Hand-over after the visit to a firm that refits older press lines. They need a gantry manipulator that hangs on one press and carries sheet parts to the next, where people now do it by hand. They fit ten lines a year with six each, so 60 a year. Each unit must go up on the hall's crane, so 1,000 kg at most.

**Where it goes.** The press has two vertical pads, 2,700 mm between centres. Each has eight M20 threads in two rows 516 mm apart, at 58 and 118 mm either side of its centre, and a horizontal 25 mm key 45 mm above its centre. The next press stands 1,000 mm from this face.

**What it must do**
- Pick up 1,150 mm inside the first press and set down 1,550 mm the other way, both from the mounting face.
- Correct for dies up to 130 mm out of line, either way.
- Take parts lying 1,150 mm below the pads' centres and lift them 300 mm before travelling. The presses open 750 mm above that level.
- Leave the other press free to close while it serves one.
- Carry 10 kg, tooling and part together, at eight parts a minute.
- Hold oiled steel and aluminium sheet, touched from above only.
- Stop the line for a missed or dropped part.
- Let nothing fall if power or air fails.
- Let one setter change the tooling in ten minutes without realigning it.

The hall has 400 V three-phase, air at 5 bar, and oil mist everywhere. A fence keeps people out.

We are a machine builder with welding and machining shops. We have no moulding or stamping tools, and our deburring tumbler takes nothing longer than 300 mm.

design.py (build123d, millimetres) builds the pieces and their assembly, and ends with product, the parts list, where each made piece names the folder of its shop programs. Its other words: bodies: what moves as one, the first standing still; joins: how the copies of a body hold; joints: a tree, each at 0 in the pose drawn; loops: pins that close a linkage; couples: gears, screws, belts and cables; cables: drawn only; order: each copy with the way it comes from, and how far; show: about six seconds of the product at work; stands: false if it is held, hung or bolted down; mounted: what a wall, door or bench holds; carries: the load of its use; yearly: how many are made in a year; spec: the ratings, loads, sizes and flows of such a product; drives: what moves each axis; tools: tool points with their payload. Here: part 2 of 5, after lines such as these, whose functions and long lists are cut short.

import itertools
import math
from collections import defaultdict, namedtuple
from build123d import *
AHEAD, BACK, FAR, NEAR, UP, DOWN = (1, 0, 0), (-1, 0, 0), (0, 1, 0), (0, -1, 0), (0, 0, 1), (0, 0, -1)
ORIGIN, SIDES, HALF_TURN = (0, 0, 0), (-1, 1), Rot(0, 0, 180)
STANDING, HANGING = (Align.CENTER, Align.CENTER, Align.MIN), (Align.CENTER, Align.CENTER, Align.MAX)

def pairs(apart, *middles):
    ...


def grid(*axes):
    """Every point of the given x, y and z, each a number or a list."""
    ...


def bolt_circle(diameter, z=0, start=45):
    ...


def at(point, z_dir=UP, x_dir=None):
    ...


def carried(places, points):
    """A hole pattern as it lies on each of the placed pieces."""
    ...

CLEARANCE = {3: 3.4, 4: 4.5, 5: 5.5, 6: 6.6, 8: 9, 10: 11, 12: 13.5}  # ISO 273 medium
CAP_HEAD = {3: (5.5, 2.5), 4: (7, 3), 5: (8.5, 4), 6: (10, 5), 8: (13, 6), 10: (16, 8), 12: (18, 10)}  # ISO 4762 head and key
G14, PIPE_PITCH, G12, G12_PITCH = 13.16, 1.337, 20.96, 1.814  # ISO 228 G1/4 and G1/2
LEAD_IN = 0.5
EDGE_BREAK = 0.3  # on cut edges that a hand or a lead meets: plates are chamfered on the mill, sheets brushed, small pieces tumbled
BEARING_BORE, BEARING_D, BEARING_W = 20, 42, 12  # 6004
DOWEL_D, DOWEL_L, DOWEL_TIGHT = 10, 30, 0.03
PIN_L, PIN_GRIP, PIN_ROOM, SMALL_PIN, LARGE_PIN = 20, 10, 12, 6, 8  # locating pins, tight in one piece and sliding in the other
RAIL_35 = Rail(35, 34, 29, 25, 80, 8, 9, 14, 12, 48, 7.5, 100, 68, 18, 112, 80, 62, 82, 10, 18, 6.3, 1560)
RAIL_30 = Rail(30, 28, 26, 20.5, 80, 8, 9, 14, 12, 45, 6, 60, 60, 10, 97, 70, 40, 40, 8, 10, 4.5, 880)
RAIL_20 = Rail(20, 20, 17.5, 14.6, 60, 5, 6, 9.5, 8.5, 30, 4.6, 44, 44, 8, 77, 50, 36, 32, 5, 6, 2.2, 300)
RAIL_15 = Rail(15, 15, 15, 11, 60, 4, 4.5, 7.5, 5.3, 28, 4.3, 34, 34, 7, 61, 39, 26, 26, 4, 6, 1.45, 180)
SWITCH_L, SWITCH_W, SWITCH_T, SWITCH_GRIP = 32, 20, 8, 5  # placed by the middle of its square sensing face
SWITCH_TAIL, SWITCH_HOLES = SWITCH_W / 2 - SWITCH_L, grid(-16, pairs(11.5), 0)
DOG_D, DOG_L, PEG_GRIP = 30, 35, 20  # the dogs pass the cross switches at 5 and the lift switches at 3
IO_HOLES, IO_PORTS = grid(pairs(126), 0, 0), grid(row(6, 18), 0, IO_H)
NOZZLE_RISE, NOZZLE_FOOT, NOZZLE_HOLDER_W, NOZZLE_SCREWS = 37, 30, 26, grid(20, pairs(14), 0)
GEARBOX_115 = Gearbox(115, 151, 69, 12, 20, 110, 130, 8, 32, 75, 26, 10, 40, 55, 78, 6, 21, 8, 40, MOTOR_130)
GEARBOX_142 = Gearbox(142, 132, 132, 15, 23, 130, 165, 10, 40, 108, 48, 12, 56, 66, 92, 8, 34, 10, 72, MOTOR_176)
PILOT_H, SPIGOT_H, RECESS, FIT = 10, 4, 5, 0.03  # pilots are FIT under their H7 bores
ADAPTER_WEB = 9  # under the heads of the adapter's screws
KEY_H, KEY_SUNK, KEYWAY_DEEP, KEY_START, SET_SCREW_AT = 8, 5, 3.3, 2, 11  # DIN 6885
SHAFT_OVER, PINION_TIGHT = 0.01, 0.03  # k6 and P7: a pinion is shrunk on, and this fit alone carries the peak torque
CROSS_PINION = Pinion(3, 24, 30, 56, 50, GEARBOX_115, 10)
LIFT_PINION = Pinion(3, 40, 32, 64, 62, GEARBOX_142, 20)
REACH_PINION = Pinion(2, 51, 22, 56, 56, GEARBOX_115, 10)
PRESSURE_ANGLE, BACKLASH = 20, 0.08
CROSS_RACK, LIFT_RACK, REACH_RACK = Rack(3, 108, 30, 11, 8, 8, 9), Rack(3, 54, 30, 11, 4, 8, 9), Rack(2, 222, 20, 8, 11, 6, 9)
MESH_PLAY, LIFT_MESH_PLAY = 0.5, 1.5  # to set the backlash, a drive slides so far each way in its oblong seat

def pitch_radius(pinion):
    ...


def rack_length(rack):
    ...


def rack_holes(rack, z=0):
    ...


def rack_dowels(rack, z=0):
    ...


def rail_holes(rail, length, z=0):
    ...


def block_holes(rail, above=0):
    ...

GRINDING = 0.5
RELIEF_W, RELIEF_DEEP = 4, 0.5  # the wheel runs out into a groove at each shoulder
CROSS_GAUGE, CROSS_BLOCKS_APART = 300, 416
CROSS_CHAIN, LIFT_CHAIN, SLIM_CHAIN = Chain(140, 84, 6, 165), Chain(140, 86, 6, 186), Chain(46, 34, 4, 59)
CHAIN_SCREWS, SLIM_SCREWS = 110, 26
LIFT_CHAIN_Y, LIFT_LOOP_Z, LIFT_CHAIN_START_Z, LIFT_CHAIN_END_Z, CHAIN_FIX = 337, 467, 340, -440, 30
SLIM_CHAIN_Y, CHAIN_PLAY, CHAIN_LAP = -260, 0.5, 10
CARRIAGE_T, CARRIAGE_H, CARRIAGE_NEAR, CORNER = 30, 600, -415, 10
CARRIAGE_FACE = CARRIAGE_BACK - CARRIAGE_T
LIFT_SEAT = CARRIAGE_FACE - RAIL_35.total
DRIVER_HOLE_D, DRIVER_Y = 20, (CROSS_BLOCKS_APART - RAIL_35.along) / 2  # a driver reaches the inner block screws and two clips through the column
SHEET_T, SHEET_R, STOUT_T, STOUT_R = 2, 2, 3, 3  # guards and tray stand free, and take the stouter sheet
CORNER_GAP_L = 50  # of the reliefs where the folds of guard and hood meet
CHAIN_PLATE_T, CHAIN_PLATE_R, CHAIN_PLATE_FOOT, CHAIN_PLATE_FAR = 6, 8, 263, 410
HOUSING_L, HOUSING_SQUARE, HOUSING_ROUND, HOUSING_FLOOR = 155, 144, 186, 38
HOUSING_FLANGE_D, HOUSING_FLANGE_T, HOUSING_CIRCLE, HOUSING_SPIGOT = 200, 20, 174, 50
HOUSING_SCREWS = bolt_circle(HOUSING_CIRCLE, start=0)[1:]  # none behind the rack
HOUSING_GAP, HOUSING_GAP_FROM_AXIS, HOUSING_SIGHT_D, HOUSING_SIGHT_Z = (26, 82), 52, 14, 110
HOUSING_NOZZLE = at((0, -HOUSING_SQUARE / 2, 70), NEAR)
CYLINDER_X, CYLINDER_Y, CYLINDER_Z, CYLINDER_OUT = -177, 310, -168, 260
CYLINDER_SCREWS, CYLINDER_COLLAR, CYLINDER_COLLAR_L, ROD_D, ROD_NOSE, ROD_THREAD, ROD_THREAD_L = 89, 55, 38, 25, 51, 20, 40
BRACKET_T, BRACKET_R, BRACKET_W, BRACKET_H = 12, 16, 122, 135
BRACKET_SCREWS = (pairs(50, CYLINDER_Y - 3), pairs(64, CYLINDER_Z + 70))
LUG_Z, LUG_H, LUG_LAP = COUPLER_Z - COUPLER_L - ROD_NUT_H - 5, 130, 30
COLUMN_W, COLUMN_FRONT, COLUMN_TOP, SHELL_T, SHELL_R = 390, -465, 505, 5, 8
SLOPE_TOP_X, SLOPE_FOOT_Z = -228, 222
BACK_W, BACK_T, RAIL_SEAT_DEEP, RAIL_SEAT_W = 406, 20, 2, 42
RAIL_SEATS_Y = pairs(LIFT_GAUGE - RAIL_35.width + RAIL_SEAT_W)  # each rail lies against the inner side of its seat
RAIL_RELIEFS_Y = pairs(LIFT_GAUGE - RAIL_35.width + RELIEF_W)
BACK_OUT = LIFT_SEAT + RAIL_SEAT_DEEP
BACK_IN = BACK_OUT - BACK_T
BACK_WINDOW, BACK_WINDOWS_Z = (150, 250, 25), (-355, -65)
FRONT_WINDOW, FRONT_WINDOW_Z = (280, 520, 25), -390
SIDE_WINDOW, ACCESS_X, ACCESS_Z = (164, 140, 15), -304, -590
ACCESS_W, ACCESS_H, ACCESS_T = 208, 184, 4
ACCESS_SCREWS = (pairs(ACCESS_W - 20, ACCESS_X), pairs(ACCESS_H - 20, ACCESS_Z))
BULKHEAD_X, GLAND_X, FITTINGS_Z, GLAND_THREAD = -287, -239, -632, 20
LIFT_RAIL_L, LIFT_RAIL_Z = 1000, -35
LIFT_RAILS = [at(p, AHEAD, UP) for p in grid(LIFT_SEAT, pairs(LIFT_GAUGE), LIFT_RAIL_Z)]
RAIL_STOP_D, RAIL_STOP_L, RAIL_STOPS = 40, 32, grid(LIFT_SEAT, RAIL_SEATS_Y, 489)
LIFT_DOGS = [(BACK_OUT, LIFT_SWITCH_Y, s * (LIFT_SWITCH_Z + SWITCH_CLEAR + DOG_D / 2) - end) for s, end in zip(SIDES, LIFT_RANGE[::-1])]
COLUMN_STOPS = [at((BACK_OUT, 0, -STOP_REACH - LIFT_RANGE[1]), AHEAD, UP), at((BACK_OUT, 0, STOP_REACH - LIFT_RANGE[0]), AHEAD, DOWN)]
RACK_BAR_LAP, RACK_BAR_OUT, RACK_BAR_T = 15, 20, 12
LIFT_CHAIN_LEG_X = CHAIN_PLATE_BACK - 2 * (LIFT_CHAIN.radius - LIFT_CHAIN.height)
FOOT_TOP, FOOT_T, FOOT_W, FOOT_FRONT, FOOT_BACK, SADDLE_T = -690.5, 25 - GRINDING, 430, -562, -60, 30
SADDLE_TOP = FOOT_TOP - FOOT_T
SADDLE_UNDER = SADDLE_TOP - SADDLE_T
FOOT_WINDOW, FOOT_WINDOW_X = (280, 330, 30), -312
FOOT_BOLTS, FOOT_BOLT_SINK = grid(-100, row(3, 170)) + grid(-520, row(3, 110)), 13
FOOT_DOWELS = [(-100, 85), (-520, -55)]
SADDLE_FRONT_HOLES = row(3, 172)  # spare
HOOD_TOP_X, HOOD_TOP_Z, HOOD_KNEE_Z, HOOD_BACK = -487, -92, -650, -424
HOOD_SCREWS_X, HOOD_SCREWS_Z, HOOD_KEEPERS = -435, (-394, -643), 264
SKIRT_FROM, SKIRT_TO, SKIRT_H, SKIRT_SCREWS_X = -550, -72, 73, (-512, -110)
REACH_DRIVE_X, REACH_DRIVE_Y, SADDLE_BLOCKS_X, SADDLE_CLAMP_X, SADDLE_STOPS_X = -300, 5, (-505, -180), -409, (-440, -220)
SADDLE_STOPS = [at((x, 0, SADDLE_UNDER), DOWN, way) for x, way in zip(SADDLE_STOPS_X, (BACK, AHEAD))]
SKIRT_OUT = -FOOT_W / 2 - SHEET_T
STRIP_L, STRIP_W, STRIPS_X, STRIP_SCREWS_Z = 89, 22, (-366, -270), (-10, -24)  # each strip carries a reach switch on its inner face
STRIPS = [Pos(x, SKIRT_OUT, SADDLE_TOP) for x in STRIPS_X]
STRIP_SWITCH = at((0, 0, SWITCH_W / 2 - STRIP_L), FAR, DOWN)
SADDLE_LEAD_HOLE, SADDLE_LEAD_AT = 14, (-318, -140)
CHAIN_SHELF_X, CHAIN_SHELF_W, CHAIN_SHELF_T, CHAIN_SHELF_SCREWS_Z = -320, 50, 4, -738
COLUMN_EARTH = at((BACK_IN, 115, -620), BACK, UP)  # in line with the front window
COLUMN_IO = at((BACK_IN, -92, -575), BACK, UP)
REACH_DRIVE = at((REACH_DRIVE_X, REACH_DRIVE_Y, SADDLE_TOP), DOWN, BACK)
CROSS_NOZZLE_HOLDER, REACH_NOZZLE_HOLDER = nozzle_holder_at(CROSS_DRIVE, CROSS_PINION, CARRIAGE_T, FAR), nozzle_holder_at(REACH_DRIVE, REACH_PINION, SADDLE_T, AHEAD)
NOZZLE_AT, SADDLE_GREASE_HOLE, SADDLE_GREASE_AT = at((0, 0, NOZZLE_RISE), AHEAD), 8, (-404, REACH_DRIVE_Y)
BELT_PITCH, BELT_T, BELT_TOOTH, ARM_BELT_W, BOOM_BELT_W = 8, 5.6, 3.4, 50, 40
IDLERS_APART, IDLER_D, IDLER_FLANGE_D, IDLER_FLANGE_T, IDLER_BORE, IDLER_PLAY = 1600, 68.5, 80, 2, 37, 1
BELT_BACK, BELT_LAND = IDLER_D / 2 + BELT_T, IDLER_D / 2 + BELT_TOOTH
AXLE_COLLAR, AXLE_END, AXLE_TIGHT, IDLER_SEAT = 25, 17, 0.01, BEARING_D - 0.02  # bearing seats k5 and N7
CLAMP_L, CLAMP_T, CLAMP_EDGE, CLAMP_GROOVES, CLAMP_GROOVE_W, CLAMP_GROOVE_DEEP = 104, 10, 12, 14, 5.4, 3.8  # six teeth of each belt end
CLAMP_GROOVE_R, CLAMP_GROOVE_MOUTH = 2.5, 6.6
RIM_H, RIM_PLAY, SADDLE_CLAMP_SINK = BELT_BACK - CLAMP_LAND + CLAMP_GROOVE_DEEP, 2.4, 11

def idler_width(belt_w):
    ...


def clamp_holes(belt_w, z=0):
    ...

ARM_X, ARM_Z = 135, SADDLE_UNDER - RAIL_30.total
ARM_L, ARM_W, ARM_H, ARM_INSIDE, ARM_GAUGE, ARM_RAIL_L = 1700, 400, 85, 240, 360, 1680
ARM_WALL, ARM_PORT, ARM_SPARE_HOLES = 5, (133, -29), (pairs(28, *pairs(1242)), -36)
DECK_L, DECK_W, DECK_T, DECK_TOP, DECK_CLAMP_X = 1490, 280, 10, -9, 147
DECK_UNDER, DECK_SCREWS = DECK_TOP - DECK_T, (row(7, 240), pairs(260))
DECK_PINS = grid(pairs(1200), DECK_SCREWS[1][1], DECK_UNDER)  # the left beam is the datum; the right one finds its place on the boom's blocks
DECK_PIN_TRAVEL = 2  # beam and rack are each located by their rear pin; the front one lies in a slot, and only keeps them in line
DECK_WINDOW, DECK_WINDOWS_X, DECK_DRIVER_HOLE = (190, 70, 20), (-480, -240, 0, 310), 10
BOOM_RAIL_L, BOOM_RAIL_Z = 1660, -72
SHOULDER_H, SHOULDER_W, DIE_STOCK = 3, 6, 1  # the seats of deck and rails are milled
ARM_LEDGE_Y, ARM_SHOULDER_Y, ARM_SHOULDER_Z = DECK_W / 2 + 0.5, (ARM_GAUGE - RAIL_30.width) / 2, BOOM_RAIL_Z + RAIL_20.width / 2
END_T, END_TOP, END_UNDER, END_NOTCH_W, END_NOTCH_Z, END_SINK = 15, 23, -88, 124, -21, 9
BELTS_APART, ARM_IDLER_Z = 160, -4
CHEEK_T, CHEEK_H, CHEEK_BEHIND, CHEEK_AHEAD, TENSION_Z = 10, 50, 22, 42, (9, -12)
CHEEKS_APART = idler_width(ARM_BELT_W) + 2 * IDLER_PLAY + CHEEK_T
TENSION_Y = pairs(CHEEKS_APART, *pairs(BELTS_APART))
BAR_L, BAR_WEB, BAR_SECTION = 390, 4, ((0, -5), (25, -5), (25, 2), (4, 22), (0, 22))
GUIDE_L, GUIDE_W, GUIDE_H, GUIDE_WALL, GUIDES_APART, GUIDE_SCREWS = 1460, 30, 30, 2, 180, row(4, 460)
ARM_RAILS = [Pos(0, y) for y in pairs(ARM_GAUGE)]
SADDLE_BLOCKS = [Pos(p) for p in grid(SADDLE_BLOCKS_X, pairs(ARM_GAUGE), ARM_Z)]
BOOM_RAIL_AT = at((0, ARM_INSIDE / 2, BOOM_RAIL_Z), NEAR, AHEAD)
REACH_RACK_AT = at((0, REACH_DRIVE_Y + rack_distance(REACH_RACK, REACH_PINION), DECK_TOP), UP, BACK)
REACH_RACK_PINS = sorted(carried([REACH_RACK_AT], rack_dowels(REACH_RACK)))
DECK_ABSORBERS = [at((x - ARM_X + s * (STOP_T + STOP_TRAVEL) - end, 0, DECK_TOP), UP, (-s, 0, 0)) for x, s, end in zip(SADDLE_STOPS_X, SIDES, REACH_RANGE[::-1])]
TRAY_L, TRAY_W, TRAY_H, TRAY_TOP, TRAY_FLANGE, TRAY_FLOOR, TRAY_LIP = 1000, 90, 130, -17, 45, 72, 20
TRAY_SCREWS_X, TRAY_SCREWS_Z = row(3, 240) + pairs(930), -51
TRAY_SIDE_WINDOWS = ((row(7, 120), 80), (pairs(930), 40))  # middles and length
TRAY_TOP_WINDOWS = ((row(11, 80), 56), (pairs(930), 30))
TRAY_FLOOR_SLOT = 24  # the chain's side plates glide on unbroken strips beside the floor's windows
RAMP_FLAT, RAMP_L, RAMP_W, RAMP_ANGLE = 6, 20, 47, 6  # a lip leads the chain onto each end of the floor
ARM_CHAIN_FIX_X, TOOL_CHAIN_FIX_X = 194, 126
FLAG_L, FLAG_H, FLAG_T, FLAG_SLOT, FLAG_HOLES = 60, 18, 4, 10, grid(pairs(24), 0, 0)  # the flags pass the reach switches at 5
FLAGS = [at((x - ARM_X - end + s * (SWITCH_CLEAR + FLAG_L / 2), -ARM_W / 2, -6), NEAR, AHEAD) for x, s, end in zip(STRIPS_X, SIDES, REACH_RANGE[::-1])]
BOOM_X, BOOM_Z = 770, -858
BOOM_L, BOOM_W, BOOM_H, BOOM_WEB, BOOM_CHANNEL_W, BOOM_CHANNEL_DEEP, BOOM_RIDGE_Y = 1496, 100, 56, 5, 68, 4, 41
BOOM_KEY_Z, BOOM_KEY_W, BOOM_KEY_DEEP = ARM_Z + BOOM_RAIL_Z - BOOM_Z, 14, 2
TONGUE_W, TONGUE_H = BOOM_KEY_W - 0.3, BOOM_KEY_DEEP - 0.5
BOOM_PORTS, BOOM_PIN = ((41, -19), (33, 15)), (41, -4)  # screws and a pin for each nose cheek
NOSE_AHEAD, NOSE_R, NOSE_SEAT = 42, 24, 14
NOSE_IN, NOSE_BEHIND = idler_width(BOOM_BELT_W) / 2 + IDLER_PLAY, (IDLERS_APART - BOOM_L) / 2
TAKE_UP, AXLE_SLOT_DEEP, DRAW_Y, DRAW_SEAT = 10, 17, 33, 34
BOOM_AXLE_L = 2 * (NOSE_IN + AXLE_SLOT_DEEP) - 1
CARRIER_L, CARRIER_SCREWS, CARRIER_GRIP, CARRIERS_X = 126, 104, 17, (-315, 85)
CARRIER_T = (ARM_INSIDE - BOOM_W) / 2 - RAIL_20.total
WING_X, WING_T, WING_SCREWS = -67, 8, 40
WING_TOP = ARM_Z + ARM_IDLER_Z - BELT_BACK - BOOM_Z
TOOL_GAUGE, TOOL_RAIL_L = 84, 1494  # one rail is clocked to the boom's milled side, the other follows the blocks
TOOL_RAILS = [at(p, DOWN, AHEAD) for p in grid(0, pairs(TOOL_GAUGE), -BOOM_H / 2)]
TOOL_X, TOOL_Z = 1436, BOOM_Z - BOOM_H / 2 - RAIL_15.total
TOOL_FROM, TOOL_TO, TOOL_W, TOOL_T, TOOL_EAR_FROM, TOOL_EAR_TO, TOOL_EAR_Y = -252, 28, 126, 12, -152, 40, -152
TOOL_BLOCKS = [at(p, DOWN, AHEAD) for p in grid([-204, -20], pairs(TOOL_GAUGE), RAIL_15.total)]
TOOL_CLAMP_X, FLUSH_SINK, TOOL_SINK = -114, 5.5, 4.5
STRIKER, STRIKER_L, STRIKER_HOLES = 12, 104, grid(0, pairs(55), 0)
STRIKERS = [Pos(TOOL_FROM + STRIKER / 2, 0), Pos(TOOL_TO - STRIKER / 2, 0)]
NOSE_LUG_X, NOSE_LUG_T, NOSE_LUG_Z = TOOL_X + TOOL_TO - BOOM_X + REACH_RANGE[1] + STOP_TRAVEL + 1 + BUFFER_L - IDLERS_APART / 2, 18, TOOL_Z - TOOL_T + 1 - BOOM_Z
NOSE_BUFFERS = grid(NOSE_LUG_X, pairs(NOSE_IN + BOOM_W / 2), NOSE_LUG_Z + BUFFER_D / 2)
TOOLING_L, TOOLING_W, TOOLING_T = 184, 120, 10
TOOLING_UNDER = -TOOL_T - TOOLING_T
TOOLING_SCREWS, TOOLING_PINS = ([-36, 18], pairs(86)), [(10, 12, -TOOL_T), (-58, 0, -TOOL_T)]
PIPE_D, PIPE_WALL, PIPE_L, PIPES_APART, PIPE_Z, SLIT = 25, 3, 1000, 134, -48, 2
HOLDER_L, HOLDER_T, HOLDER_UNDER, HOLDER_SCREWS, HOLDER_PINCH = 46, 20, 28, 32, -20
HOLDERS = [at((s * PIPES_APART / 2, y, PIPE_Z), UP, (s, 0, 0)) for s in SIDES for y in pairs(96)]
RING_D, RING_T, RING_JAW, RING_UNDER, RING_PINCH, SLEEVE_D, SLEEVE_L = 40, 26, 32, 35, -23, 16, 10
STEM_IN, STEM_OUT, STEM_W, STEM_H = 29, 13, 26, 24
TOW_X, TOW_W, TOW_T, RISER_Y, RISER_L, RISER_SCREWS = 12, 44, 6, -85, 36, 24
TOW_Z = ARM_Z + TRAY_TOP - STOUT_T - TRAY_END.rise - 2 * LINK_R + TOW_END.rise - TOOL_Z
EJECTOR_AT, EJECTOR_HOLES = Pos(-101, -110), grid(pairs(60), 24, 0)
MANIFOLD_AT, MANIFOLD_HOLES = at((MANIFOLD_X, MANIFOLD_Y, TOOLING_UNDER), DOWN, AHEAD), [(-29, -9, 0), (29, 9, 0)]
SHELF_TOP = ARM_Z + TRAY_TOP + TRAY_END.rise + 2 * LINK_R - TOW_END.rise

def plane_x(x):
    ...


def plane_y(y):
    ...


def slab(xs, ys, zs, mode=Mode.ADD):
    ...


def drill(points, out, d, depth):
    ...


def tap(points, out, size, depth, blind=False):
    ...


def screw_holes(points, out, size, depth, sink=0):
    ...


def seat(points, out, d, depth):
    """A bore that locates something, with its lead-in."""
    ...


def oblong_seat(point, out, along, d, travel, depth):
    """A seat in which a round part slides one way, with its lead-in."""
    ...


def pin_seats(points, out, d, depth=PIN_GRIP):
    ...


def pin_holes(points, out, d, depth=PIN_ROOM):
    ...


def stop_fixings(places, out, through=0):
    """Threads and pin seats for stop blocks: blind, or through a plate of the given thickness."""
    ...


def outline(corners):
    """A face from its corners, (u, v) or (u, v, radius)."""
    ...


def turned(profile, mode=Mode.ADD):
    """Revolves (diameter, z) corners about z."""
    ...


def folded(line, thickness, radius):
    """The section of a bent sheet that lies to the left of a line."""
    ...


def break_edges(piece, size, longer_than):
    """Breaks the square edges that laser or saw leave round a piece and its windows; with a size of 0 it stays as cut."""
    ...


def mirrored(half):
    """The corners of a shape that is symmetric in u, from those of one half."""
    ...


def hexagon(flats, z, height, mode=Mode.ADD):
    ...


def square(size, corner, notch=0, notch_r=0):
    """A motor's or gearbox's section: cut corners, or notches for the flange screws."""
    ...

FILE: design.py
def make_pinion_housing():
    with BuildPart() as housing:
        with BuildSketch():
            Circle(HOUSING_ROUND / 2)
            Rectangle(HOUSING_SQUARE, HOUSING_SQUARE, mode=Mode.INTERSECT)
        extrude(amount=HOUSING_L)
        spigot = HOUSING_SPIGOT - FIT
        turned([(0, -SPIGOT_H), (spigot - 2 * LEAD_IN, -SPIGOT_H), (spigot, LEAD_IN - SPIGOT_H), (spigot, 0),
                (HOUSING_FLANGE_D, 0), (HOUSING_FLANGE_D, HOUSING_FLANGE_T), (0, HOUSING_FLANGE_T)])
        seat([(0, 0, HOUSING_L)], UP, GEARBOX_142.pilot, HOUSING_L - HOUSING_FLOOR)
        slab((HOUSING_GAP_FROM_AXIS, HOUSING_SQUARE), pairs(HOUSING_ROUND), HOUSING_GAP, Mode.SUBTRACT)  # the rack's way
        drill(HOUSING_SCREWS, DOWN, 10 + 2 * LIFT_MESH_PLAY, HOUSING_FLANGE_T)
        tap(bolt_circle(GEARBOX_142.circle, HOUSING_L), UP, 10, 23, blind=True)
        drill([(0, -HOUSING_SQUARE / 2, HOUSING_SIGHT_Z)], NEAR, HOUSING_SIGHT_D, 10)
        tap([HOUSING_NOZZLE.position], NEAR, 6, 10)
    return housing.part


def adapter(gearbox):
    motor = gearbox.motor
    with BuildPart() as plate:
        extrude(square(motor.frame, 5), -gearbox.adapter)
        seat([(0, 0, -gearbox.adapter)], DOWN, motor.pilot, RECESS)
        seat([ORIGIN], UP, gearbox.spigot, gearbox.adapter)
        screw_holes(bolt_circle(gearbox.rear_circle, -gearbox.adapter, 0), DOWN, gearbox.rear_screw, gearbox.adapter, gearbox.adapter - ADAPTER_WEB)
        tap(bolt_circle(motor.circle), UP, motor.screw, gearbox.adapter)
    return plate.part


def make_small_adapter():
    box = GEARBOX_115
    with BuildPart() as plate:
        add(adapter(box))
        drill([(0, -box.motor.frame / 2, -box.adapter / 2)], NEAR, 9, 12)  # a spare port, left blind
    return plate.part


def make_large_adapter():
    return adapter(GEARBOX_142)


def gear_outline(pinion):
    """Involute teeth, the first on +x."""
    pitch, angle = pitch_radius(pinion), math.radians(PRESSURE_ANGLE)
    base, root, tip = pitch * math.cos(angle), pitch - 1.25 * pinion.module, pitch + pinion.module
    half = (math.pi * pinion.module / 2 - BACKLASH) / (2 * pitch) + math.tan(angle) - angle
    start = max(base, root)

    def flank(radius, tooth, side):
        roll = math.acos(min(base / radius, 1))
        turn = 2 * math.pi * tooth / pinion.teeth + side * (half - math.tan(roll) + roll)
        return radius * math.cos(turn), radius * math.sin(turn)

    with BuildSketch() as shape:
        with BuildLine():
            for k in range(pinion.teeth):
                for side in SIDES:
                    ThreePointArc(*[flank(r, k, side) for r in (start, (start + tip) / 2, tip)])
                    if start > root:
                        Line(flank(root, k, side), flank(start, k, side))
                RadiusArc(flank(tip, k, 1), flank(tip, k, -1), tip)
                RadiusArc(flank(root, k + 1, -1), flank(root, k, 1), root)
        make_face()
    return shape.sketch


def pinion_wheel(pinion):
    bore = pinion.gearbox.shaft
    with BuildPart() as wheel:
        Cylinder(pinion.hub / 2, pinion.length, align=STANDING)
        extrude(Plane.XY.offset(pinion.length) * gear_outline(pinion), pinion.face, dir=DOWN)
        seat([ORIGIN], DOWN, bore - PINION_TIGHT, pinion.length)
        slab((0, bore / 2 + KEYWAY_DEEP), pairs(pinion.gearbox.key_w), (0, pinion.length), Mode.SUBTRACT)
        tap([(pinion.hub / 2, 0, SET_SCREW_AT)], AHEAD, 8, (pinion.hub - bore) / 2)
    return wheel.part


def make_cross_pinion():
    return pinion_wheel(CROSS_PINION)


def make_lift_pinion():
    return pinion_wheel(LIFT_PINION)


def make_reach_pinion():
    return pinion_wheel(REACH_PINION)


def make_cylinder_bracket():
    under = CYLINDER_Z - BRACKET_T
    with BuildPart() as bracket:
        line = [(CYLINDER_X - BRACKET_W / 2, under), (CARRIAGE_FACE, under), (CARRIAGE_FACE, under + BRACKET_H)]
        extrude(plane_y(CYLINDER_Y) * folded(line, BRACKET_T, BRACKET_R), BRACKET_W / 2, both=True)
        drill([(CYLINDER_X, CYLINDER_Y, CYLINDER_Z)], UP, CYLINDER_COLLAR + 0.5, BRACKET_T)
        screw_holes(grid(pairs(CYLINDER_SCREWS, CYLINDER_X), pairs(CYLINDER_SCREWS, CYLINDER_Y), CYLINDER_Z), UP, 10, BRACKET_T)
        screw_holes(grid(CARRIAGE_FACE, *BRACKET_SCREWS), AHEAD, 10, BRACKET_T)
    return bracket.part


# ---- Column pieces
def make_column_back():
    with BuildPart() as plate:
        with BuildSketch(plane_x(BACK_IN)):
            with Locations((0, (COLUMN_TOP + FOOT_TOP) / 2)):
                Rectangle(BACK_W, COLUMN_TOP - FOOT_TOP)
            with Locations(*grid(0, BACK_WINDOWS_Z)):
                RectangleRounded(*BACK_WINDOW, mode=Mode.SUBTRACT)
        extrude(amount=BACK_T)
        for y, relief in zip(RAIL_SEATS_Y, RAIL_RELIEFS_Y):
            slab((LIFT_SEAT, BACK_OUT), pairs(RAIL_SEAT_W, y), (FOOT_TOP, COLUMN_TOP), Mode.SUBTRACT)
            slab((LIFT_SEAT - RELIEF_DEEP, LIFT_SEAT), pairs(RELIEF_W, relief), (FOOT_TOP, COLUMN_TOP), Mode.SUBTRACT)
        drill(grid(BACK_OUT, pairs(2 * DRIVER_Y), pairs(RAIL_35.across, *pairs(CROSS_GAUGE))), AHEAD, DRIVER_HOLE_D, BACK_T)
        tap(carried(LIFT_RAILS, rail_holes(RAIL_35, LIFT_RAIL_L)), AHEAD, 8, 11, blind=True)
        tap(RAIL_STOPS + LIFT_DOGS, AHEAD, 8, 12, blind=True)
        stop_fixings(COLUMN_STOPS, AHEAD, BACK_T)
        tap(carried([COLUMN_IO], IO_HOLES), BACK, 4, 8, blind=True)
        tap([COLUMN_EARTH.position], BACK, 6, 13, blind=True)
    return plate.part


def make_column_shell(edge=EDGE_BREAK):
    side, flat = COLUMN_W / 2, COLUMN_FRONT + SHELL_T + SHELL_R
    with BuildPart() as shell:
        line = [(BACK_IN, side), (COLUMN_FRONT, side), (COLUMN_FRONT, -side), (BACK_IN, -side)]
        extrude(Plane.XY.offset(FOOT_TOP) * folded(line, SHELL_T, SHELL_R), COLUMN_TOP - FOOT_TOP)
        slope = [(COLUMN_FRONT, SLOPE_FOOT_Z), (flat, SLOPE_FOOT_Z), (SLOPE_TOP_X, COLUMN_TOP), (COLUMN_FRONT, COLUMN_TOP)]
        with BuildSketch(Plane.XZ):
            add(outline(slope))
            with Locations((ACCESS_X, ACCESS_Z)):
                RectangleRounded(*SIDE_WINDOW)
        extrude(amount=side, both=True, mode=Mode.SUBTRACT)
        with BuildSketch(plane_x(COLUMN_FRONT)):
            with Locations((0, FRONT_WINDOW_Z)):
                RectangleRounded(*FRONT_WINDOW)
        extrude(amount=SHELL_T, mode=Mode.SUBTRACT)
        for s in SIDES:
            tap(grid(HOOD_SCREWS_X, s * side, HOOD_SCREWS_Z), (0, s, 0), 5, SHELL_T)
        tap(grid(ACCESS_SCREWS[0], -side, ACCESS_SCREWS[1]), NEAR, 5, SHELL_T)
        tap(grid(COLUMN_FRONT, pairs(HOOD_KEEPERS), HOOD_TOP_Z + 5), BACK, 5, SHELL_T)
        break_edges(shell.part, edge, SHELL_T)
    return shell.part


def foot_outline():
    with BuildSketch() as shape:
        with Locations(((FOOT_FRONT + FOOT_BACK) / 2, 0)):
            Rectangle(FOOT_BACK - FOOT_FRONT, FOOT_W)
        chamfer(shape.vertices(), CORNER)
    return shape.sketch


def make_column_foot():
    with BuildPart() as foot:
        with BuildSketch(Plane.XY.offset(SADDLE_TOP)):
            add(foot_outline())
            with Locations((FOOT_WINDOW_X, 0)):
                RectangleRounded(*FOOT_WINDOW, mode=Mode.SUBTRACT)
        extrude(amount=FOOT_T)
        screw_holes([(*p, FOOT_TOP) for p in FOOT_BOLTS], UP, 12, FOOT_T, FOOT_BOLT_SINK)
        seat([(*p, SADDLE_TOP) for p in FOOT_DOWELS], DOWN, DOWEL_D + FIT, FOOT_T)
    return foot.part


def make_rack_bar():
    with BuildPart() as bar:
        ends = pairs(round(rack_length(LIFT_RACK)))
        slab(ends, (-RACK_BAR_LAP, RACK_BAR_OUT), (GRINDING - RACK_BAR_T, GRINDING))
        slab(ends, (-GRINDING, RACK_BAR_OUT), (0, GRINDING), Mode.SUBTRACT)
        tap(rack_holes(LIFT_RACK), UP, LIFT_RACK.screw, RACK_BAR_T)
        seat(rack_dowels(LIFT_RACK), UP, LIFT_RACK.screw - DOWEL_TIGHT, RACK_BAR_T)
    return bar.part


def make_rod_lug():
    (near, far), under = pairs(80, CYLINDER_Y), LUG_Z - BRACKET_T
    root, lap = LUG_Z + BRACKET_R + 10, BACK_W / 2 - LUG_LAP
    with BuildPart() as lug:
        line = [(CYLINDER_X - 32, under), (BACK_OUT + BRACKET_T, under), (BACK_OUT + BRACKET_T, root)]
        extrude(plane_y(far) * folded(line, BRACKET_T, BRACKET_R), far - near)
        web = [(far, root), (lap, root), (lap, under + LUG_H), (near, under + LUG_H), (far, under + 0.7 * LUG_H)]
        extrude(plane_x(BACK_OUT) * outline(web), BRACKET_T)
        drill([(CYLINDER_X, CYLINDER_Y, LUG_Z)], UP, ROD_THREAD + 1, BRACKET_T)
    return lug.part


def make_chain_arm():
    with BuildPart() as arm:
        line = [(LIFT_CHAIN_LEG_X, LIFT_CHAIN_Y + LIFT_CHAIN.width / 2), (LIFT_CHAIN_LEG_X, COLUMN_W / 2), (LIFT_CHAIN_LEG_X + 50, COLUMN_W / 2)]
        extrude(Plane.XY.offset(LIFT_CHAIN_END_Z) * folded(line, CHAIN_PLATE_T, CHAIN_PLATE_R), 2 * CHAIN_FIX)
        tap(grid(LIFT_CHAIN_LEG_X, pairs(CHAIN_SCREWS, LIFT_CHAIN_Y), LIFT_CHAIN_END_Z + CHAIN_FIX), BACK, 6, CHAIN_PLATE_T)
    return arm.part


def make_hood(edge=EDGE_BREAK):
    bend, side = SHEET_T + SHEET_R, COLUMN_W / 2 + SHEET_T
    knee, top = Vector(FOOT_FRONT, 0, HOOD_KNEE_Z), Vector(HOOD_TOP_X, 0, HOOD_TOP_Z)
    rise = (top - knee).normalized()
    inward = Vector(rise.Z, 0, -rise.X)
    low, high = knee + rise * bend, top - rise * 2 * bend
    with BuildPart() as hood:
        front = [(COLUMN_FRONT - 0.5, HOOD_TOP_Z), (HOOD_TOP_X, HOOD_TOP_Z), (FOOT_FRONT, HOOD_KNEE_Z), (FOOT_FRONT, FOOT_TOP + 1)]
        extrude(Plane.XZ * folded(front, SHEET_T, SHEET_R), side - bend, both=True)
        corners = [(-side, 2 * bend), (-side, 0), (side, 0), (side, 2 * bend)]
        extrude(Plane(low, NEAR, rise) * folded(corners, SHEET_T, SHEET_R), (high - low).length)
        a, b = low + inward * bend, high + inward * bend
        c = b + inward * bend
        cheek = [(a.X, a.Z), (b.X, b.Z), (c.X, c.Z), (c.X, HOOD_TOP_Z), (HOOD_BACK, HOOD_TOP_Z, 5), (HOOD_BACK, FOOT_TOP + 1, 5), (a.X, FOOT_TOP + 1)]
        for y in (side, SHEET_T - side):
            extrude(plane_y(y) * outline(cheek), SHEET_T)
        screw_holes(grid(HOOD_SCREWS_X, side, HOOD_SCREWS_Z), FAR, 6, 2 * side)
        break_edges(hood.part, edge, CORNER_GAP_L)
    return hood.part


def make_access_plate():
    with BuildPart() as plate:
        with BuildSketch(plane_y(-COLUMN_W / 2)):
            with Locations((ACCESS_X, ACCESS_Z)):
                RectangleRounded(ACCESS_W, ACCESS_H, CORNER)
        extrude(amount=ACCESS_T)
        screw_holes(grid(ACCESS_SCREWS[0], -COLUMN_W / 2, ACCESS_SCREWS[1]), FAR, 5, ACCESS_T)
        tap([(BULKHEAD_X, -COLUMN_W / 2, FITTINGS_Z)], FAR, G14, ACCESS_T)
        tap([(GLAND_X, -COLUMN_W / 2, FITTINGS_Z)], FAR, GLAND_THREAD, ACCESS_T)
    return plate.part


def make_saddle():
    middle = SADDLE_TOP - SADDLE_T / 2
    with BuildPart() as saddle:
        extrude(Plane.XY.offset(SADDLE_UNDER) * foot_outline(), SADDLE_T)
        oblong_seat(REACH_DRIVE.position, UP, FAR, GEARBOX_115.pilot, 2 * MESH_PLAY, SADDLE_T)
        tap(carried([REACH_DRIVE], bolt_circle(GEARBOX_115.circle)), UP, 8, 16, blind=True)
        tap([(*p, SADDLE_TOP) for p in FOOT_BOLTS], UP, 12, SADDLE_T)
        seat([(*p, SADDLE_TOP) for p in FOOT_DOWELS], UP, DOWEL_D - DOWEL_TIGHT, SADDLE_T)
        screw_holes(carried(SADDLE_BLOCKS, block_holes(RAIL_30, SADDLE_T)), UP, 8, SADDLE_T, 8.5)
        clamps = [Pos(SADDLE_CLAMP_X, y, SADDLE_TOP) for y in pairs(BELTS_APART)]
        screw_holes(carried(clamps, clamp_holes(ARM_BELT_W)), UP, 5, SADDLE_T, SADDLE_CLAMP_SINK)
        stop_fixings(SADDLE_STOPS, DOWN)
        tap(carried([REACH_NOZZLE_HOLDER], NOZZLE_SCREWS), DOWN, 5, 10, blind=True)
        drill([(*SADDLE_GREASE_AT, SADDLE_TOP)], UP, SADDLE_GREASE_HOLE, SADDLE_T)
        tap(grid(FOOT_FRONT, SADDLE_FRONT_HOLES, middle), BACK, 6, 12, blind=True)
        for s in SIDES:
            tap(grid(SKIRT_SCREWS_X, s * FOOT_W / 2, middle), (0, s, 0), 5, 10, blind=True)
        tap(grid(pairs(SLIM_SCREWS, CHAIN_SHELF_X), -FOOT_W / 2, CHAIN_SHELF_SCREWS_Z), NEAR, 5, 14, blind=True)
        tap(carried(STRIPS, grid(0, SHEET_T, STRIP_SCREWS_Z)), NEAR, 4, 9, blind=True)
        seat([(*SADDLE_LEAD_AT, SADDLE_UNDER)], DOWN, SADDLE_LEAD_HOLE, SADDLE_T)
    return saddle.part


def make_skirt(edge=EDGE_BREAK):
    with BuildPart() as skirt:
        with BuildSketch(plane_y(-FOOT_W / 2)):
            with Locations(((SKIRT_FROM + SKIRT_TO) / 2, SADDLE_TOP - 1 - SKIRT_H / 2)):
                RectangleRounded(SKIRT_TO - SKIRT_FROM, SKIRT_H, 2)
            with Locations(*grid(STRIPS_X, SADDLE_TOP - STRIP_L)):  # notches for the switches
                Rectangle(SWITCH_W + 1.5, 2 * SWITCH_L + 3, mode=Mode.SUBTRACT)
        extrude(amount=SHEET_T)
        shelf = grid(pairs(SLIM_SCREWS, CHAIN_SHELF_X), SKIRT_OUT, CHAIN_SHELF_SCREWS_Z)
        screw_holes(grid(SKIRT_SCREWS_X, SKIRT_OUT, SADDLE_TOP - SADDLE_T / 2) + shelf, NEAR, 5, SHEET_T)
        screw_holes(carried(STRIPS, grid(0, 0, STRIP_SCREWS_Z)), NEAR, 4, SHEET_T)
        break_edges(skirt.part, edge, SHEET_T)
    return skirt.part


def make_switch_strip():
    with BuildPart() as strip:
        with BuildSketch(Plane.XZ):
            with Locations((0, -STRIP_L / 2)):
                RectangleRounded(STRIP_W, STRIP_L, 3)
        extrude(amount=STOUT_T)
        screw_holes(grid(0, 0, STRIP_SCREWS_Z), FAR, 4, STOUT_T)
        tap(carried([STRIP_SWITCH], SWITCH_HOLES), FAR, 3, STOUT_T)
    return strip.part


def make_chain_shelf():
    with BuildPart() as shelf:
        line = [(SKIRT_OUT, CHAIN_SHELF_SCREWS_Z - 12), (SKIRT_OUT, SHELF_TOP), (SLIM_CHAIN_Y - SLIM_CHAIN.width / 2 - 3, SHELF_TOP)]
        extrude(plane_x(CHAIN_SHELF_X) * folded(line, CHAIN_SHELF_T, CHAIN_SHELF_T), CHAIN_SHELF_W / 2, both=True)
        screw_holes(grid(pairs(SLIM_SCREWS, CHAIN_SHELF_X), SKIRT_OUT, CHAIN_SHELF_SCREWS_Z), FAR, 5, CHAIN_SHELF_T)
        tap(grid(CHAIN_SHELF_X, pairs(SLIM_SCREWS, SLIM_CHAIN_Y), SHELF_TOP), UP, 4, CHAIN_SHELF_T)
    return shelf.part

# ---- Arm pieces
def arm_section(stock=0):
    """A hollow extrusion with a ledge for the deck, and a thick land and a shoulder for each rail. The die leaves stock on all three seats."""
    inner, outer, ledge, shoulder, rib = ARM_INSIDE / 2, ARM_W / 2, ARM_LEDGE_Y, ARM_SHOULDER_Y, ARM_SHOULDER_Z
    floor, land = ARM_WALL - ARM_H, DECK_UNDER - 20
    with BuildSketch() as section:
        add(outline([(inner - stock, -ARM_H), (outer, -ARM_H, 4), (outer, -2), (outer - 2 - stock, stock), (shoulder + stock, stock), (shoulder + stock, SHOULDER_H),
                     (shoulder - SHOULDER_W, SHOULDER_H, 1), (shoulder - SHOULDER_W, 0, 1), (ledge - stock, 0), (ledge - stock, DECK_UNDER + stock), (inner, DECK_UNDER + stock),
                     (inner, rib + SHOULDER_W, 1), (inner - SHOULDER_H, rib + SHOULDER_W, 1), (inner - SHOULDER_H, rib - stock), (inner - stock, rib - stock)]))
        add(outline([(inner + 11, floor, 2), (outer - 7, floor, 2), (outer - 7, -16, 2), (shoulder + 2, -16, 2), (shoulder + 2, -7, 2),
                     (ledge + 6, -7, 2), (ledge + 6, land, 4), (inner + 6, land, 2), (inner + 6, BOOM_RAIL_Z + 12, 2),
                     (inner + 11, BOOM_RAIL_Z + 8, 2)]), mode=Mode.SUBTRACT)
    return section.sketch


def make_arm_beam():
    with BuildPart() as beam:
        extrude(Plane.YZ * arm_section(), ARM_L / 2, both=True)
        tap(carried(ARM_RAILS[1:], rail_holes(RAIL_30, ARM_RAIL_L)), UP, 8, 16)
        tap(carried([BOOM_RAIL_AT], rail_holes(RAIL_20, BOOM_RAIL_L)), NEAR, 5, 11)
        tap(grid(DECK_SCREWS[0], DECK_SCREWS[1][1], DECK_UNDER), UP, 6, 12, blind=True)
        pin_seats(DECK_PINS, UP, SMALL_PIN)
        tap(grid(TRAY_SCREWS_X, ARM_W / 2, TRAY_SCREWS_Z) + grid(ARM_SPARE_HOLES[0], ARM_W / 2, ARM_SPARE_HOLES[1]), FAR, 5, 7)
        tap(carried([HALF_TURN * flag for flag in FLAGS], FLAG_HOLES), FAR, 5, 8, blind=True)
        for s in SIDES:
            tap([(s * ARM_L / 2, *ARM_PORT)], (s, 0, 0), 8, 22, blind=True)
    return beam.part


def make_switch_flag():  # its slots set the point at which the switch trips
    with BuildPart() as flag:
        with BuildSketch():
            RectangleRounded(FLAG_L, FLAG_H, 2)
            with Locations(*FLAG_HOLES):
                SlotCenterToCenter(FLAG_SLOT, CLEARANCE[5], mode=Mode.SUBTRACT)
        extrude(amount=FLAG_T)
    return flag.part


def make_deck():
    with BuildPart() as deck:
        with BuildSketch(Plane.XY.offset(DECK_UNDER)):
            RectangleRounded(DECK_L, DECK_W, 3)
            with Locations(*grid(DECK_WINDOWS_X, 0)):
                RectangleRounded(*DECK_WINDOW, mode=Mode.SUBTRACT)
        extrude(amount=DECK_T)
        screw_holes(grid(*DECK_SCREWS, DECK_TOP), UP, 6, DECK_T)
        for (rear, front), out in ((DECK_PINS, DOWN), (REACH_RACK_PINS, UP)):
            pin_holes([rear], out, SMALL_PIN, DECK_T)
            oblong_seat(front, out, AHEAD, SMALL_PIN + FIT, DECK_PIN_TRAVEL, DECK_T)
        tap(carried([REACH_RACK_AT], rack_holes(REACH_RACK)) + grid(GUIDE_SCREWS, pairs(GUIDES_APART), DECK_TOP), UP, 6, DECK_T)
        stop_fixings(DECK_ABSORBERS, UP, DECK_T)
        over_wings = [Pos(BOOM_X + WING_X - ARM_X, y, DECK_TOP) for y in pairs(BELTS_APART)]
        drill(carried(over_wings, clamp_holes(ARM_BELT_W)), UP, DECK_DRIVER_HOLE, DECK_T)  # the way to the wing clamps' screws
        screw_holes(carried([Pos(DECK_CLAMP_X, 0)], clamp_holes(BOOM_BELT_W, DECK_TOP)), UP, 5, DECK_T, FLUSH_SINK)
    return deck.part


def make_belt_guide():
    with BuildPart() as guide:
        with BuildSketch(Plane.YZ):
            RectangleRounded(GUIDE_W, GUIDE_H, GUIDE_WALL + 1)
            RectangleRounded(GUIDE_W - 2 * GUIDE_WALL, GUIDE_H - 2 * GUIDE_WALL, 1, mode=Mode.SUBTRACT)
        extrude(amount=GUIDE_L / 2, both=True)
        screw_holes(grid(GUIDE_SCREWS, 0, GUIDE_H / 2), UP, 6, GUIDE_H)
        drill(grid(GUIDE_SCREWS, 0, GUIDE_H / 2), UP, 13, GUIDE_WALL)
    return guide.part


def make_end_plate():
    with BuildPart() as plate:
        half = [(END_NOTCH_W / 2, END_NOTCH_Z, 7), (END_NOTCH_W / 2, END_UNDER, 7), (ARM_W / 2, END_UNDER, 4), (ARM_W / 2, END_TOP, 4)]
        extrude(Plane.YZ * outline(mirrored(half)), END_T)
        screw_holes(grid(END_T, pairs(2 * ARM_PORT[0]), ARM_PORT[1]), AHEAD, 8, END_T, END_SINK)
        screw_holes(grid(END_T, TENSION_Y, TENSION_Z), AHEAD, 5, END_T)
    return plate.part


def make_tension_bar():
    reach = BAR_SECTION[1][0]
    with BuildPart() as bar:
        extrude(Plane.XZ * outline(BAR_SECTION), BAR_L / 2, both=True)
        break_edges(bar.part, EDGE_BREAK, 0)
        screw_holes(grid(reach, TENSION_Y, TENSION_Z[0]), AHEAD, 5, reach, reach - BAR_WEB)
    return bar.part


def make_idler_cheek():
    with BuildPart() as cheek:
        with BuildSketch(Plane.XZ):
            with Locations(((CHEEK_AHEAD - CHEEK_BEHIND) / 2, 0)):
                RectangleRounded(CHEEK_AHEAD + CHEEK_BEHIND, CHEEK_H, 2)
        extrude(amount=CHEEK_T / 2, both=True)
        for s in SIDES:
            seat([(0, s * CHEEK_T / 2, 0)], (0, s, 0), AXLE_END, CHEEK_T)
        tap(grid(CHEEK_AHEAD, 0, [z - ARM_IDLER_Z for z in TENSION_Z]), AHEAD, 5, 17, blind=True)
    return cheek.part


def idler_profile(belt_w):
    """From the middle to one face: the rim, and the bore."""
    face = idler_width(belt_w) / 2
    flange, shoulder = face - IDLER_FLANGE_T, face - BEARING_W
    rim = [(IDLER_D, flange), (IDLER_FLANGE_D, flange), (IDLER_FLANGE_D, face)]
    bore = [(IDLER_SEAT + 2 * LEAD_IN, face), (IDLER_SEAT, face - LEAD_IN), (IDLER_SEAT, shoulder), (IDLER_BORE, shoulder)]
    return rim, bore


def axle_profile(belt_w, length):
    """From one end to the collar between the bearings."""
    end, face, journal, pin = length / 2, idler_width(belt_w) / 2, BEARING_BORE + AXLE_TIGHT, AXLE_END - FIT
    return [(pin - 2 * LEAD_IN, end), (pin, end - LEAD_IN), (pin, face + IDLER_PLAY), (journal - 2 * LEAD_IN, face + IDLER_PLAY),
            (journal, face + IDLER_PLAY - LEAD_IN), (journal, face - BEARING_W), (AXLE_COLLAR, face - BEARING_W)]


def both_ends(half):
    with BuildPart() as piece:
        turned(half + [(d, -z, *radius) for d, z, *radius in half[::-1]])
    return piece.part


def make_arm_idler():
    return both_ends(sum(idler_profile(ARM_BELT_W), []))


def make_boom_idler():
    return both_ends(sum(idler_profile(BOOM_BELT_W), []))


def make_arm_axle():
    return both_ends([(0, (CHEEKS_APART + CHEEK_T) / 2), *axle_profile(ARM_BELT_W, CHEEKS_APART + CHEEK_T)])


def make_boom_axle():
    with BuildPart() as axle:
        add(both_ends([(0, BOOM_AXLE_L / 2), *axle_profile(BOOM_BELT_W, BOOM_AXLE_L)]))
        tap(grid(AXLE_END / 2, 0, pairs(2 * DRAW_Y)), AHEAD, 6, AXLE_END)
    return axle.part


def clamp_plate(belt_w, thickness, tapped=False):
    with BuildPart() as plate:
        with BuildSketch():
            RectangleRounded(CLAMP_L, belt_w + 2 * CLAMP_EDGE + 1, 2)
        extrude(amount=-thickness)
        (tap if tapped else screw_holes)(clamp_holes(belt_w), UP, 5, thickness)
    return plate.part


def belt_pad(belt_w, thickness):
    """The belt's back lies between its two rims."""
    with BuildPart() as pad:
        add(clamp_plate(belt_w, thickness + RIM_H))
        slab(pairs(CLAMP_L), pairs(belt_w + RIM_PLAY), (-thickness - RIM_H, -thickness), Mode.SUBTRACT)
    return pad.part


def belt_clamp(belt_w, tapped):
    with BuildPart() as clamp:
        add(clamp_plate(belt_w, CLAMP_T, tapped))
        with BuildSketch(Plane.XZ):  # round grooves for HTD 8M teeth, flared for their roots
            with GridLocations(BELT_PITCH, 1, CLAMP_GROOVES, 1):
                RectangleRounded(CLAMP_GROOVE_W, 2 * CLAMP_GROOVE_DEEP, CLAMP_GROOVE_R)
                RegularPolygon(CLAMP_GROOVE_MOUTH / 2, 4)
        extrude(amount=belt_w, both=True, mode=Mode.SUBTRACT)
        for s in SIDES:  # the margins are sunk to the grooves' floor, so that the holes enter a flat
            slab(pairs(CLAMP_L), (s * (belt_w / 2 + 1), s * belt_w), (-CLAMP_GROOVE_DEEP, 0), Mode.SUBTRACT)
    return clamp.part


def make_saddle_clamp():
    return belt_clamp(ARM_BELT_W, tapped=True)


def make_wing_clamp():
    return belt_clamp(ARM_BELT_W, tapped=False)


def make_boom_clamp():
    return belt_clamp(BOOM_BELT_W, tapped=True)


def make_saddle_pad():
    return belt_pad(ARM_BELT_W, RAIL_30.total - ARM_IDLER_Z - BELT_BACK)


def make_deck_pad():
    return belt_pad(BOOM_BELT_W, ARM_Z + DECK_UNDER - BOOM_Z - BELT_BACK)


def make_tool_pad():
    return belt_pad(BOOM_BELT_W, BOOM_Z - BELT_BACK - TOOL_Z)


def make_tray(edge=EDGE_BREAK):
    inner, outer, under = -ARM_W / 2, -ARM_W / 2 - TRAY_W, TRAY_TOP - TRAY_H
    line = [(inner, TRAY_TOP - TRAY_FLANGE), (inner, TRAY_TOP), (outer, TRAY_TOP), (outer, under), (outer + TRAY_FLOOR, under), (outer + TRAY_FLOOR, under + TRAY_LIP)]
    walls = ((plane_y(outer + STOUT_T), TRAY_SIDE_WINDOWS, TRAY_TOP - TRAY_H / 2, 80, 12),
             (Plane.XY.offset(TRAY_TOP - STOUT_T), TRAY_TOP_WINDOWS, outer + TRAY_W / 2, 60, 6),
             (Plane.XY.offset(under), TRAY_SIDE_WINDOWS, SLIM_CHAIN_Y, TRAY_FLOOR_SLOT, 6))
    knee, slope = TRAY_L / 2 + RAMP_FLAT, math.radians(RAMP_ANGLE)
    ramp = [(TRAY_L / 2, under), (knee, under), (knee + RAMP_L * math.cos(slope), under - RAMP_L * math.sin(slope))]
    with BuildPart() as tray:
        extrude(Plane.YZ * folded(line, STOUT_T, STOUT_R), TRAY_L / 2, both=True)
        for s in SIDES:
            extrude(Plane((0, SLIM_CHAIN_Y, 0), (s, 0, 0), (0, -s, 0)) * folded(ramp, STOUT_T, STOUT_R), RAMP_W / 2, both=True)
        for plane, windows, middle, across, radius in walls:
            with BuildSketch(plane):
                for along, length in windows:
                    with Locations(*grid(along, middle)):
                        RectangleRounded(length, across, radius)
            extrude(amount=STOUT_T, mode=Mode.SUBTRACT)
        screw_holes(grid(TRAY_SCREWS_X, inner, TRAY_SCREWS_Z), FAR, 5, STOUT_T)
        screw_holes(grid([ARM_CHAIN_FIX_X, TOOL_CHAIN_FIX_X], pairs(SLIM_SCREWS, SLIM_CHAIN_Y), TRAY_TOP), UP, 4, STOUT_T)
        break_edges(tray.part, edge, STOUT_T)
    return tray.part


# ---- Boom pieces
def boom_section(stock=0):
    """A hollow extrusion with a channel for each belt clamp. Its rail seats, sides and key grooves are milled; the die leaves stock there."""
    side, top, channel, ledge = BOOM_W / 2 + stock, BOOM_H / 2, BOOM_CHANNEL_W / 2, WING_TOP - WING_T - 0.5
    floor, (key_low, key_high) = top - BOOM_CHANNEL_DEEP, pairs(BOOM_KEY_W, BOOM_KEY_Z)
    room, key = floor - BOOM_WEB, [] if stock else [(side, key_low), (side - BOOM_KEY_DEEP, key_low), (side - BOOM_KEY_DEEP, key_high), (side, key_high)]
    with BuildSketch() as section:
        add(outline(mirrored([
            (channel, -floor, 1), (channel, -top - stock), (side, -top - stock), *key,
            (side, ledge), (BOOM_RIDGE_Y, ledge, 1), (BOOM_RIDGE_Y, top, 1), (channel, top, 1), (channel, floor, 1)])))
        add(outline(mirrored([(channel, -room, 3), (channel, 2, 3), (channel - 8, 10, 3), (channel - 8, room, 3)])), mode=Mode.SUBTRACT)
    return section.sketch


def make_boom():
    with BuildPart() as boom:
        extrude(Plane.YZ * boom_section(), BOOM_L / 2, both=True)
        tap(carried(TOOL_RAILS, rail_holes(RAIL_15, TOOL_RAIL_L)), DOWN, 4, 9, blind=True)
        wall = (BOOM_W - BOOM_CHANNEL_W) / 2
        for s in SIDES:
            tap(grid(pairs(CARRIER_SCREWS, *CARRIERS_X) + pairs(WING_SCREWS, WING_X), s * BOOM_W / 2, BOOM_KEY_Z), (0, s, 0), 8, wall)
            tap([(s * BOOM_L / 2, side * y, z) for side in SIDES for y, z in BOOM_PORTS], (s, 0, 0), 6, 17, blind=True)
            pin_seats(grid(s * BOOM_L / 2, pairs(2 * BOOM_PIN[0]), BOOM_PIN[1]), (s, 0, 0), SMALL_PIN)
    return boom.part


def tongue(length):
    """Locates a piece in the boom's key groove."""
    slab(pairs(length), pairs(TONGUE_W), (-TONGUE_H, 0))


def make_block_carrier():
    with BuildPart() as carrier:
        Box(CARRIER_L, RAIL_20.block_w, CARRIER_T, align=STANDING)
        tongue(CARRIER_L)
        screw_holes(grid(pairs(CARRIER_SCREWS), 0, CARRIER_T), UP, 8, CARRIER_T + BOOM_KEY_DEEP, CARRIER_T - CARRIER_GRIP)
        screw_holes(block_holes(RAIL_20, -RAIL_20.total), DOWN, 5, CARRIER_T, 10)
    return carrier.part


def make_belt_wing():
    top, middle = WING_TOP - BOOM_KEY_Z, (BELTS_APART - BOOM_W) / 2
    inner, outer = pairs(ARM_BELT_W + 2 * CLAMP_EDGE, middle)
    with BuildPart() as wing:
        section = [(-12, 0), (top - WING_T, 0), (top - WING_T, inner), (top + RIM_H, inner), (top + RIM_H, outer),
                   (top - WING_T, outer), (top - WING_T, CARRIER_GRIP), (-12, CARRIER_GRIP)]
        extrude(Plane.YZ * outline(section), CLAMP_L / 2, both=True)
        slab(pairs(CLAMP_L), (top, top + RIM_H), pairs(ARM_BELT_W + RIM_PLAY, middle), Mode.SUBTRACT)
        tongue(CLAMP_L)
        screw_holes(grid(pairs(WING_SCREWS), 0, CARRIER_GRIP), UP, 8, CARRIER_GRIP + BOOM_KEY_DEEP)
        tap(carried([at((0, top + RIM_H, middle), FAR, AHEAD)], clamp_holes(ARM_BELT_W)), FAR, 5, 11, blind=True)
    return wing.part


def make_left_nose():
    top, heel = BOOM_H / 2, NOSE_LUG_X + NOSE_LUG_T
    lug = [(NOSE_LUG_X, -top, 9), (NOSE_LUG_X, NOSE_LUG_Z), (heel, NOSE_LUG_Z, 3), (heel, -top, 9)]  # for the tool's buffer
    with BuildPart() as cheek:
        shape = outline([(-NOSE_BEHIND, -top), *lug, (NOSE_AHEAD, -top, NOSE_R), (NOSE_AHEAD, top, NOSE_R), (-NOSE_BEHIND, top)])
        extrude(plane_y(NOSE_IN) * shape, BOOM_W / 2 - NOSE_IN, dir=FAR)
        oblong_seat((0, NOSE_IN, 0), NEAR, AHEAD, AXLE_END, TAKE_UP, AXLE_SLOT_DEEP)
        drill([(0, BOOM_W / 2, 0)], FAR, AXLE_END - 1, BOOM_W / 2)
        screw_holes([(NOSE_AHEAD, DRAW_Y, 0)], AHEAD, 6, NOSE_AHEAD, NOSE_AHEAD - DRAW_SEAT)
        screw_holes([(NOSE_AHEAD, *p) for p in BOOM_PORTS], AHEAD, 6, NOSE_AHEAD + NOSE_BEHIND, NOSE_AHEAD - NOSE_SEAT)
        pin_holes([(-NOSE_BEHIND, *BOOM_PIN)], BACK, SMALL_PIN)
        tap(NOSE_BUFFERS[1:], BACK, 8, NOSE_LUG_T)
    return cheek.part


def make_right_nose():
    with BuildPart() as cheek:
        add(mirror(make_left_nose(), Plane.XZ, mode=Mode.PRIVATE))
    return cheek.part


# ---- Tool pieces
def make_tool_plate():
    side = TOOL_W / 2
    with BuildPart() as plate:
        extrude(outline([(TOOL_FROM, side, 5), (TOOL_FROM, -side, 5), (TOOL_EAR_FROM, -side, 11), (TOOL_EAR_FROM, TOOL_EAR_Y, 5),
                         (TOOL_EAR_TO, TOOL_EAR_Y, 5), (TOOL_EAR_TO, -side, 5), (TOOL_TO, -side, 5), (TOOL_TO, side, 5)]), -TOOL_T)
        screw_holes(carried(TOOL_BLOCKS, block_holes(RAIL_15, TOOL_T)), DOWN, 4, TOOL_T, TOOL_SINK)
        screw_holes(carried([Pos(TOOL_CLAMP_X, 0)], clamp_holes(BOOM_BELT_W, -TOOL_T)), DOWN, 5, TOOL_T, FLUSH_SINK)
        tap(grid(pairs(RISER_SCREWS, TOW_X), RISER_Y, 0) + carried(STRIKERS, STRIKER_HOLES), UP, 5, TOOL_T)
        tap(carried([EJECTOR_AT], EJECTOR_HOLES), UP, 4, TOOL_T)
        tap(grid(*TOOLING_SCREWS, 0), UP, 6, TOOL_T)
        pin_seats(TOOLING_PINS, DOWN, SMALL_PIN, TOOL_T)
    return plate.part


def make_striker_bar():
    with BuildPart() as bar:
        Box(STRIKER, STRIKER_L, STRIKER, align=STANDING)
        screw_holes(STRIKER_HOLES, DOWN, 5, STRIKER)
    return bar.part


def make_tooling_plate():
    with BuildPart() as plate:
        with BuildSketch(Plane.XY.offset(TOOLING_UNDER)):
            RectangleRounded(TOOLING_L, TOOLING_W, 3)
        extrude(amount=TOOLING_T)
        screw_holes(carried(HOLDERS, grid(pairs(HOLDER_SCREWS), 0, -PIPE_Z - TOOL_T)), UP, 5, TOOLING_T, FLUSH_SINK)
        screw_holes(grid(*TOOLING_SCREWS, -TOOL_T), UP, 6, TOOLING_T)
        pin_holes(TOOLING_PINS, UP, SMALL_PIN, TOOLING_T)
        tap(carried([MANIFOLD_AT], MANIFOLD_HOLES), DOWN, 4, TOOLING_T)
    return plate.part


def holder_outline():
    return Plane.XZ * outline(mirrored([(HOLDER_L / 2, -HOLDER_UNDER, 2), (HOLDER_L / 2, TOOLING_UNDER - PIPE_Z)]))


def make_tube_holder():
    with BuildPart() as holder:
        extrude(holder_outline(), HOLDER_T / 2, both=True)
        seat([(0, -HOLDER_T / 2, 0)], NEAR, PIPE_D, HOLDER_T)
        slab(pairs(SLIT), pairs(HOLDER_T), (-HOLDER_UNDER, 0), Mode.SUBTRACT)
        screw_holes([(HOLDER_L / 2, 0, HOLDER_PINCH)], AHEAD, 5, HOLDER_L / 2)
        tap([(-HOLDER_L / 2, 0, HOLDER_PINCH)], BACK, 5, HOLDER_L / 2)
        tap(grid(pairs(HOLDER_SCREWS), 0, TOOLING_UNDER - PIPE_Z), UP, 5, 13, blind=True)
    return holder.part


def make_tool_tube():
    with BuildPart() as tube:
        with BuildSketch(Plane.XZ):
            Circle(PIPE_D / 2)
            Circle(PIPE_D / 2 - PIPE_WALL, mode=Mode.SUBTRACT)
        extrude(amount=PIPE_L / 2, both=True)
        chamfer(tube.edges().filter_by(GeomType.CIRCLE), EDGE_BREAK)
    return tube.part


def ring_outline():
    with BuildSketch(Plane.XZ) as shape:
        Circle(RING_D / 2)
        with Locations((0, -RING_UNDER / 2)):
            RectangleRounded(RING_JAW, RING_UNDER, 3)
        neck = -math.sqrt(RING_D ** 2 - RING_JAW ** 2) / 2
        fillet([shape.vertices().sort_by_distance((x, neck, 0))[0] for x in pairs(RING_JAW)], 9)
    return shape.sketch


def make_cup_clamp():
    with BuildPart() as clamp:
        extrude(ring_outline(), RING_T / 2, both=True)
        seat([(0, -RING_T / 2, 0)], NEAR, PIPE_D, RING_T)
        slab(pairs(SLIT), pairs(RING_T), (-RING_UNDER, 0), Mode.SUBTRACT)
        screw_holes([(RING_JAW / 2, 0, RING_PINCH)], AHEAD, 8, RING_JAW)
    return clamp.part


def make_cup_sleeve():
    with BuildPart() as sleeve:
        Cylinder(SLEEVE_D / 2, SLEEVE_L, align=STANDING)
        screw_holes([ORIGIN], DOWN, 8, SLEEVE_L)
    return sleeve.part


def make_cup_stem():
    with BuildPart() as stem:
        side = STEM_W / 2
        extrude(outline([(-STEM_IN, -side, 3), (STEM_OUT, -side, 8), (STEM_OUT, side, 8), (-STEM_IN, side, 3)]), STEM_H / 2, both=True)
        tap([(0, 0, STEM_H / 2)], UP, G14, STEM_H)  # G1/4 for cup and elbow
        tap([(-STEM_IN, 0, 0)], BACK, 8, 15, blind=True)
    return stem.part


def make_tow_riser():
    with BuildPart() as riser:
        with BuildSketch():
            RectangleRounded(TOW_W, RISER_L, 2)
        extrude(amount=TOW_Z)
        screw_holes(grid(pairs(RISER_SCREWS), 0, 0), DOWN, 5, TOW_Z)
    return riser.part


def make_tow_bar():
    near, far = SLIM_CHAIN_Y - SLIM_CHAIN.width / 2, RISER_Y + RISER_L / 2
    with BuildPart() as bar:
        with BuildSketch():
            with Locations((0, (near + far) / 2)):
                RectangleRounded(TOW_W, far - near, 2)
        extrude(amount=TOW_T)
        screw_holes(grid(pairs(RISER_SCREWS), RISER_Y, 0), DOWN, 5, TOW_T)
        tap(grid(0, pairs(SLIM_SCREWS, SLIM_CHAIN_Y), 0), DOWN, 4, TOW_T)
    return bar.part


def peg(d, length):
    with BuildPart() as stop:
        Cylinder(d / 2, length, align=STANDING)
        chamfer(stop.edges().sort_by(Axis.Z)[-1], 2 * LEAD_IN)
        screw_holes([(0, 0, length)], UP, 8, length, length - PEG_GRIP)
    return stop.part


def make_rail_stop():
    return peg(RAIL_STOP_D, RAIL_STOP_L)


def make_switch_dog():
    return peg(DOG_D, DOG_L)


# ---- Bought parts
def cap_screw(size, length):
    head, key = CAP_HEAD[size]
    with BuildPart() as screw:
        turned([(0, -length), (size - 1.2, -length), (size, 0.6 - length), (size, 0), (head, 0), (head, 0.9 * size), (head - 0.2 * size, size), (0, size)])
        hexagon(key, size, -0.55 * size, Mode.SUBTRACT)
    return screw.part


def button_screw(length):  # ISO 7380 M5
    with BuildPart() as screw:
        turned([(0, -length), (3.8, -length), (5, 0.6 - length), (5, 0), (9.5, 0), (9.5, 0.4), (6, 2.75, 2), (0, 2.75)])
        hexagon(3, 2.75, -1.8, Mode.SUBTRACT)
    return screw.part
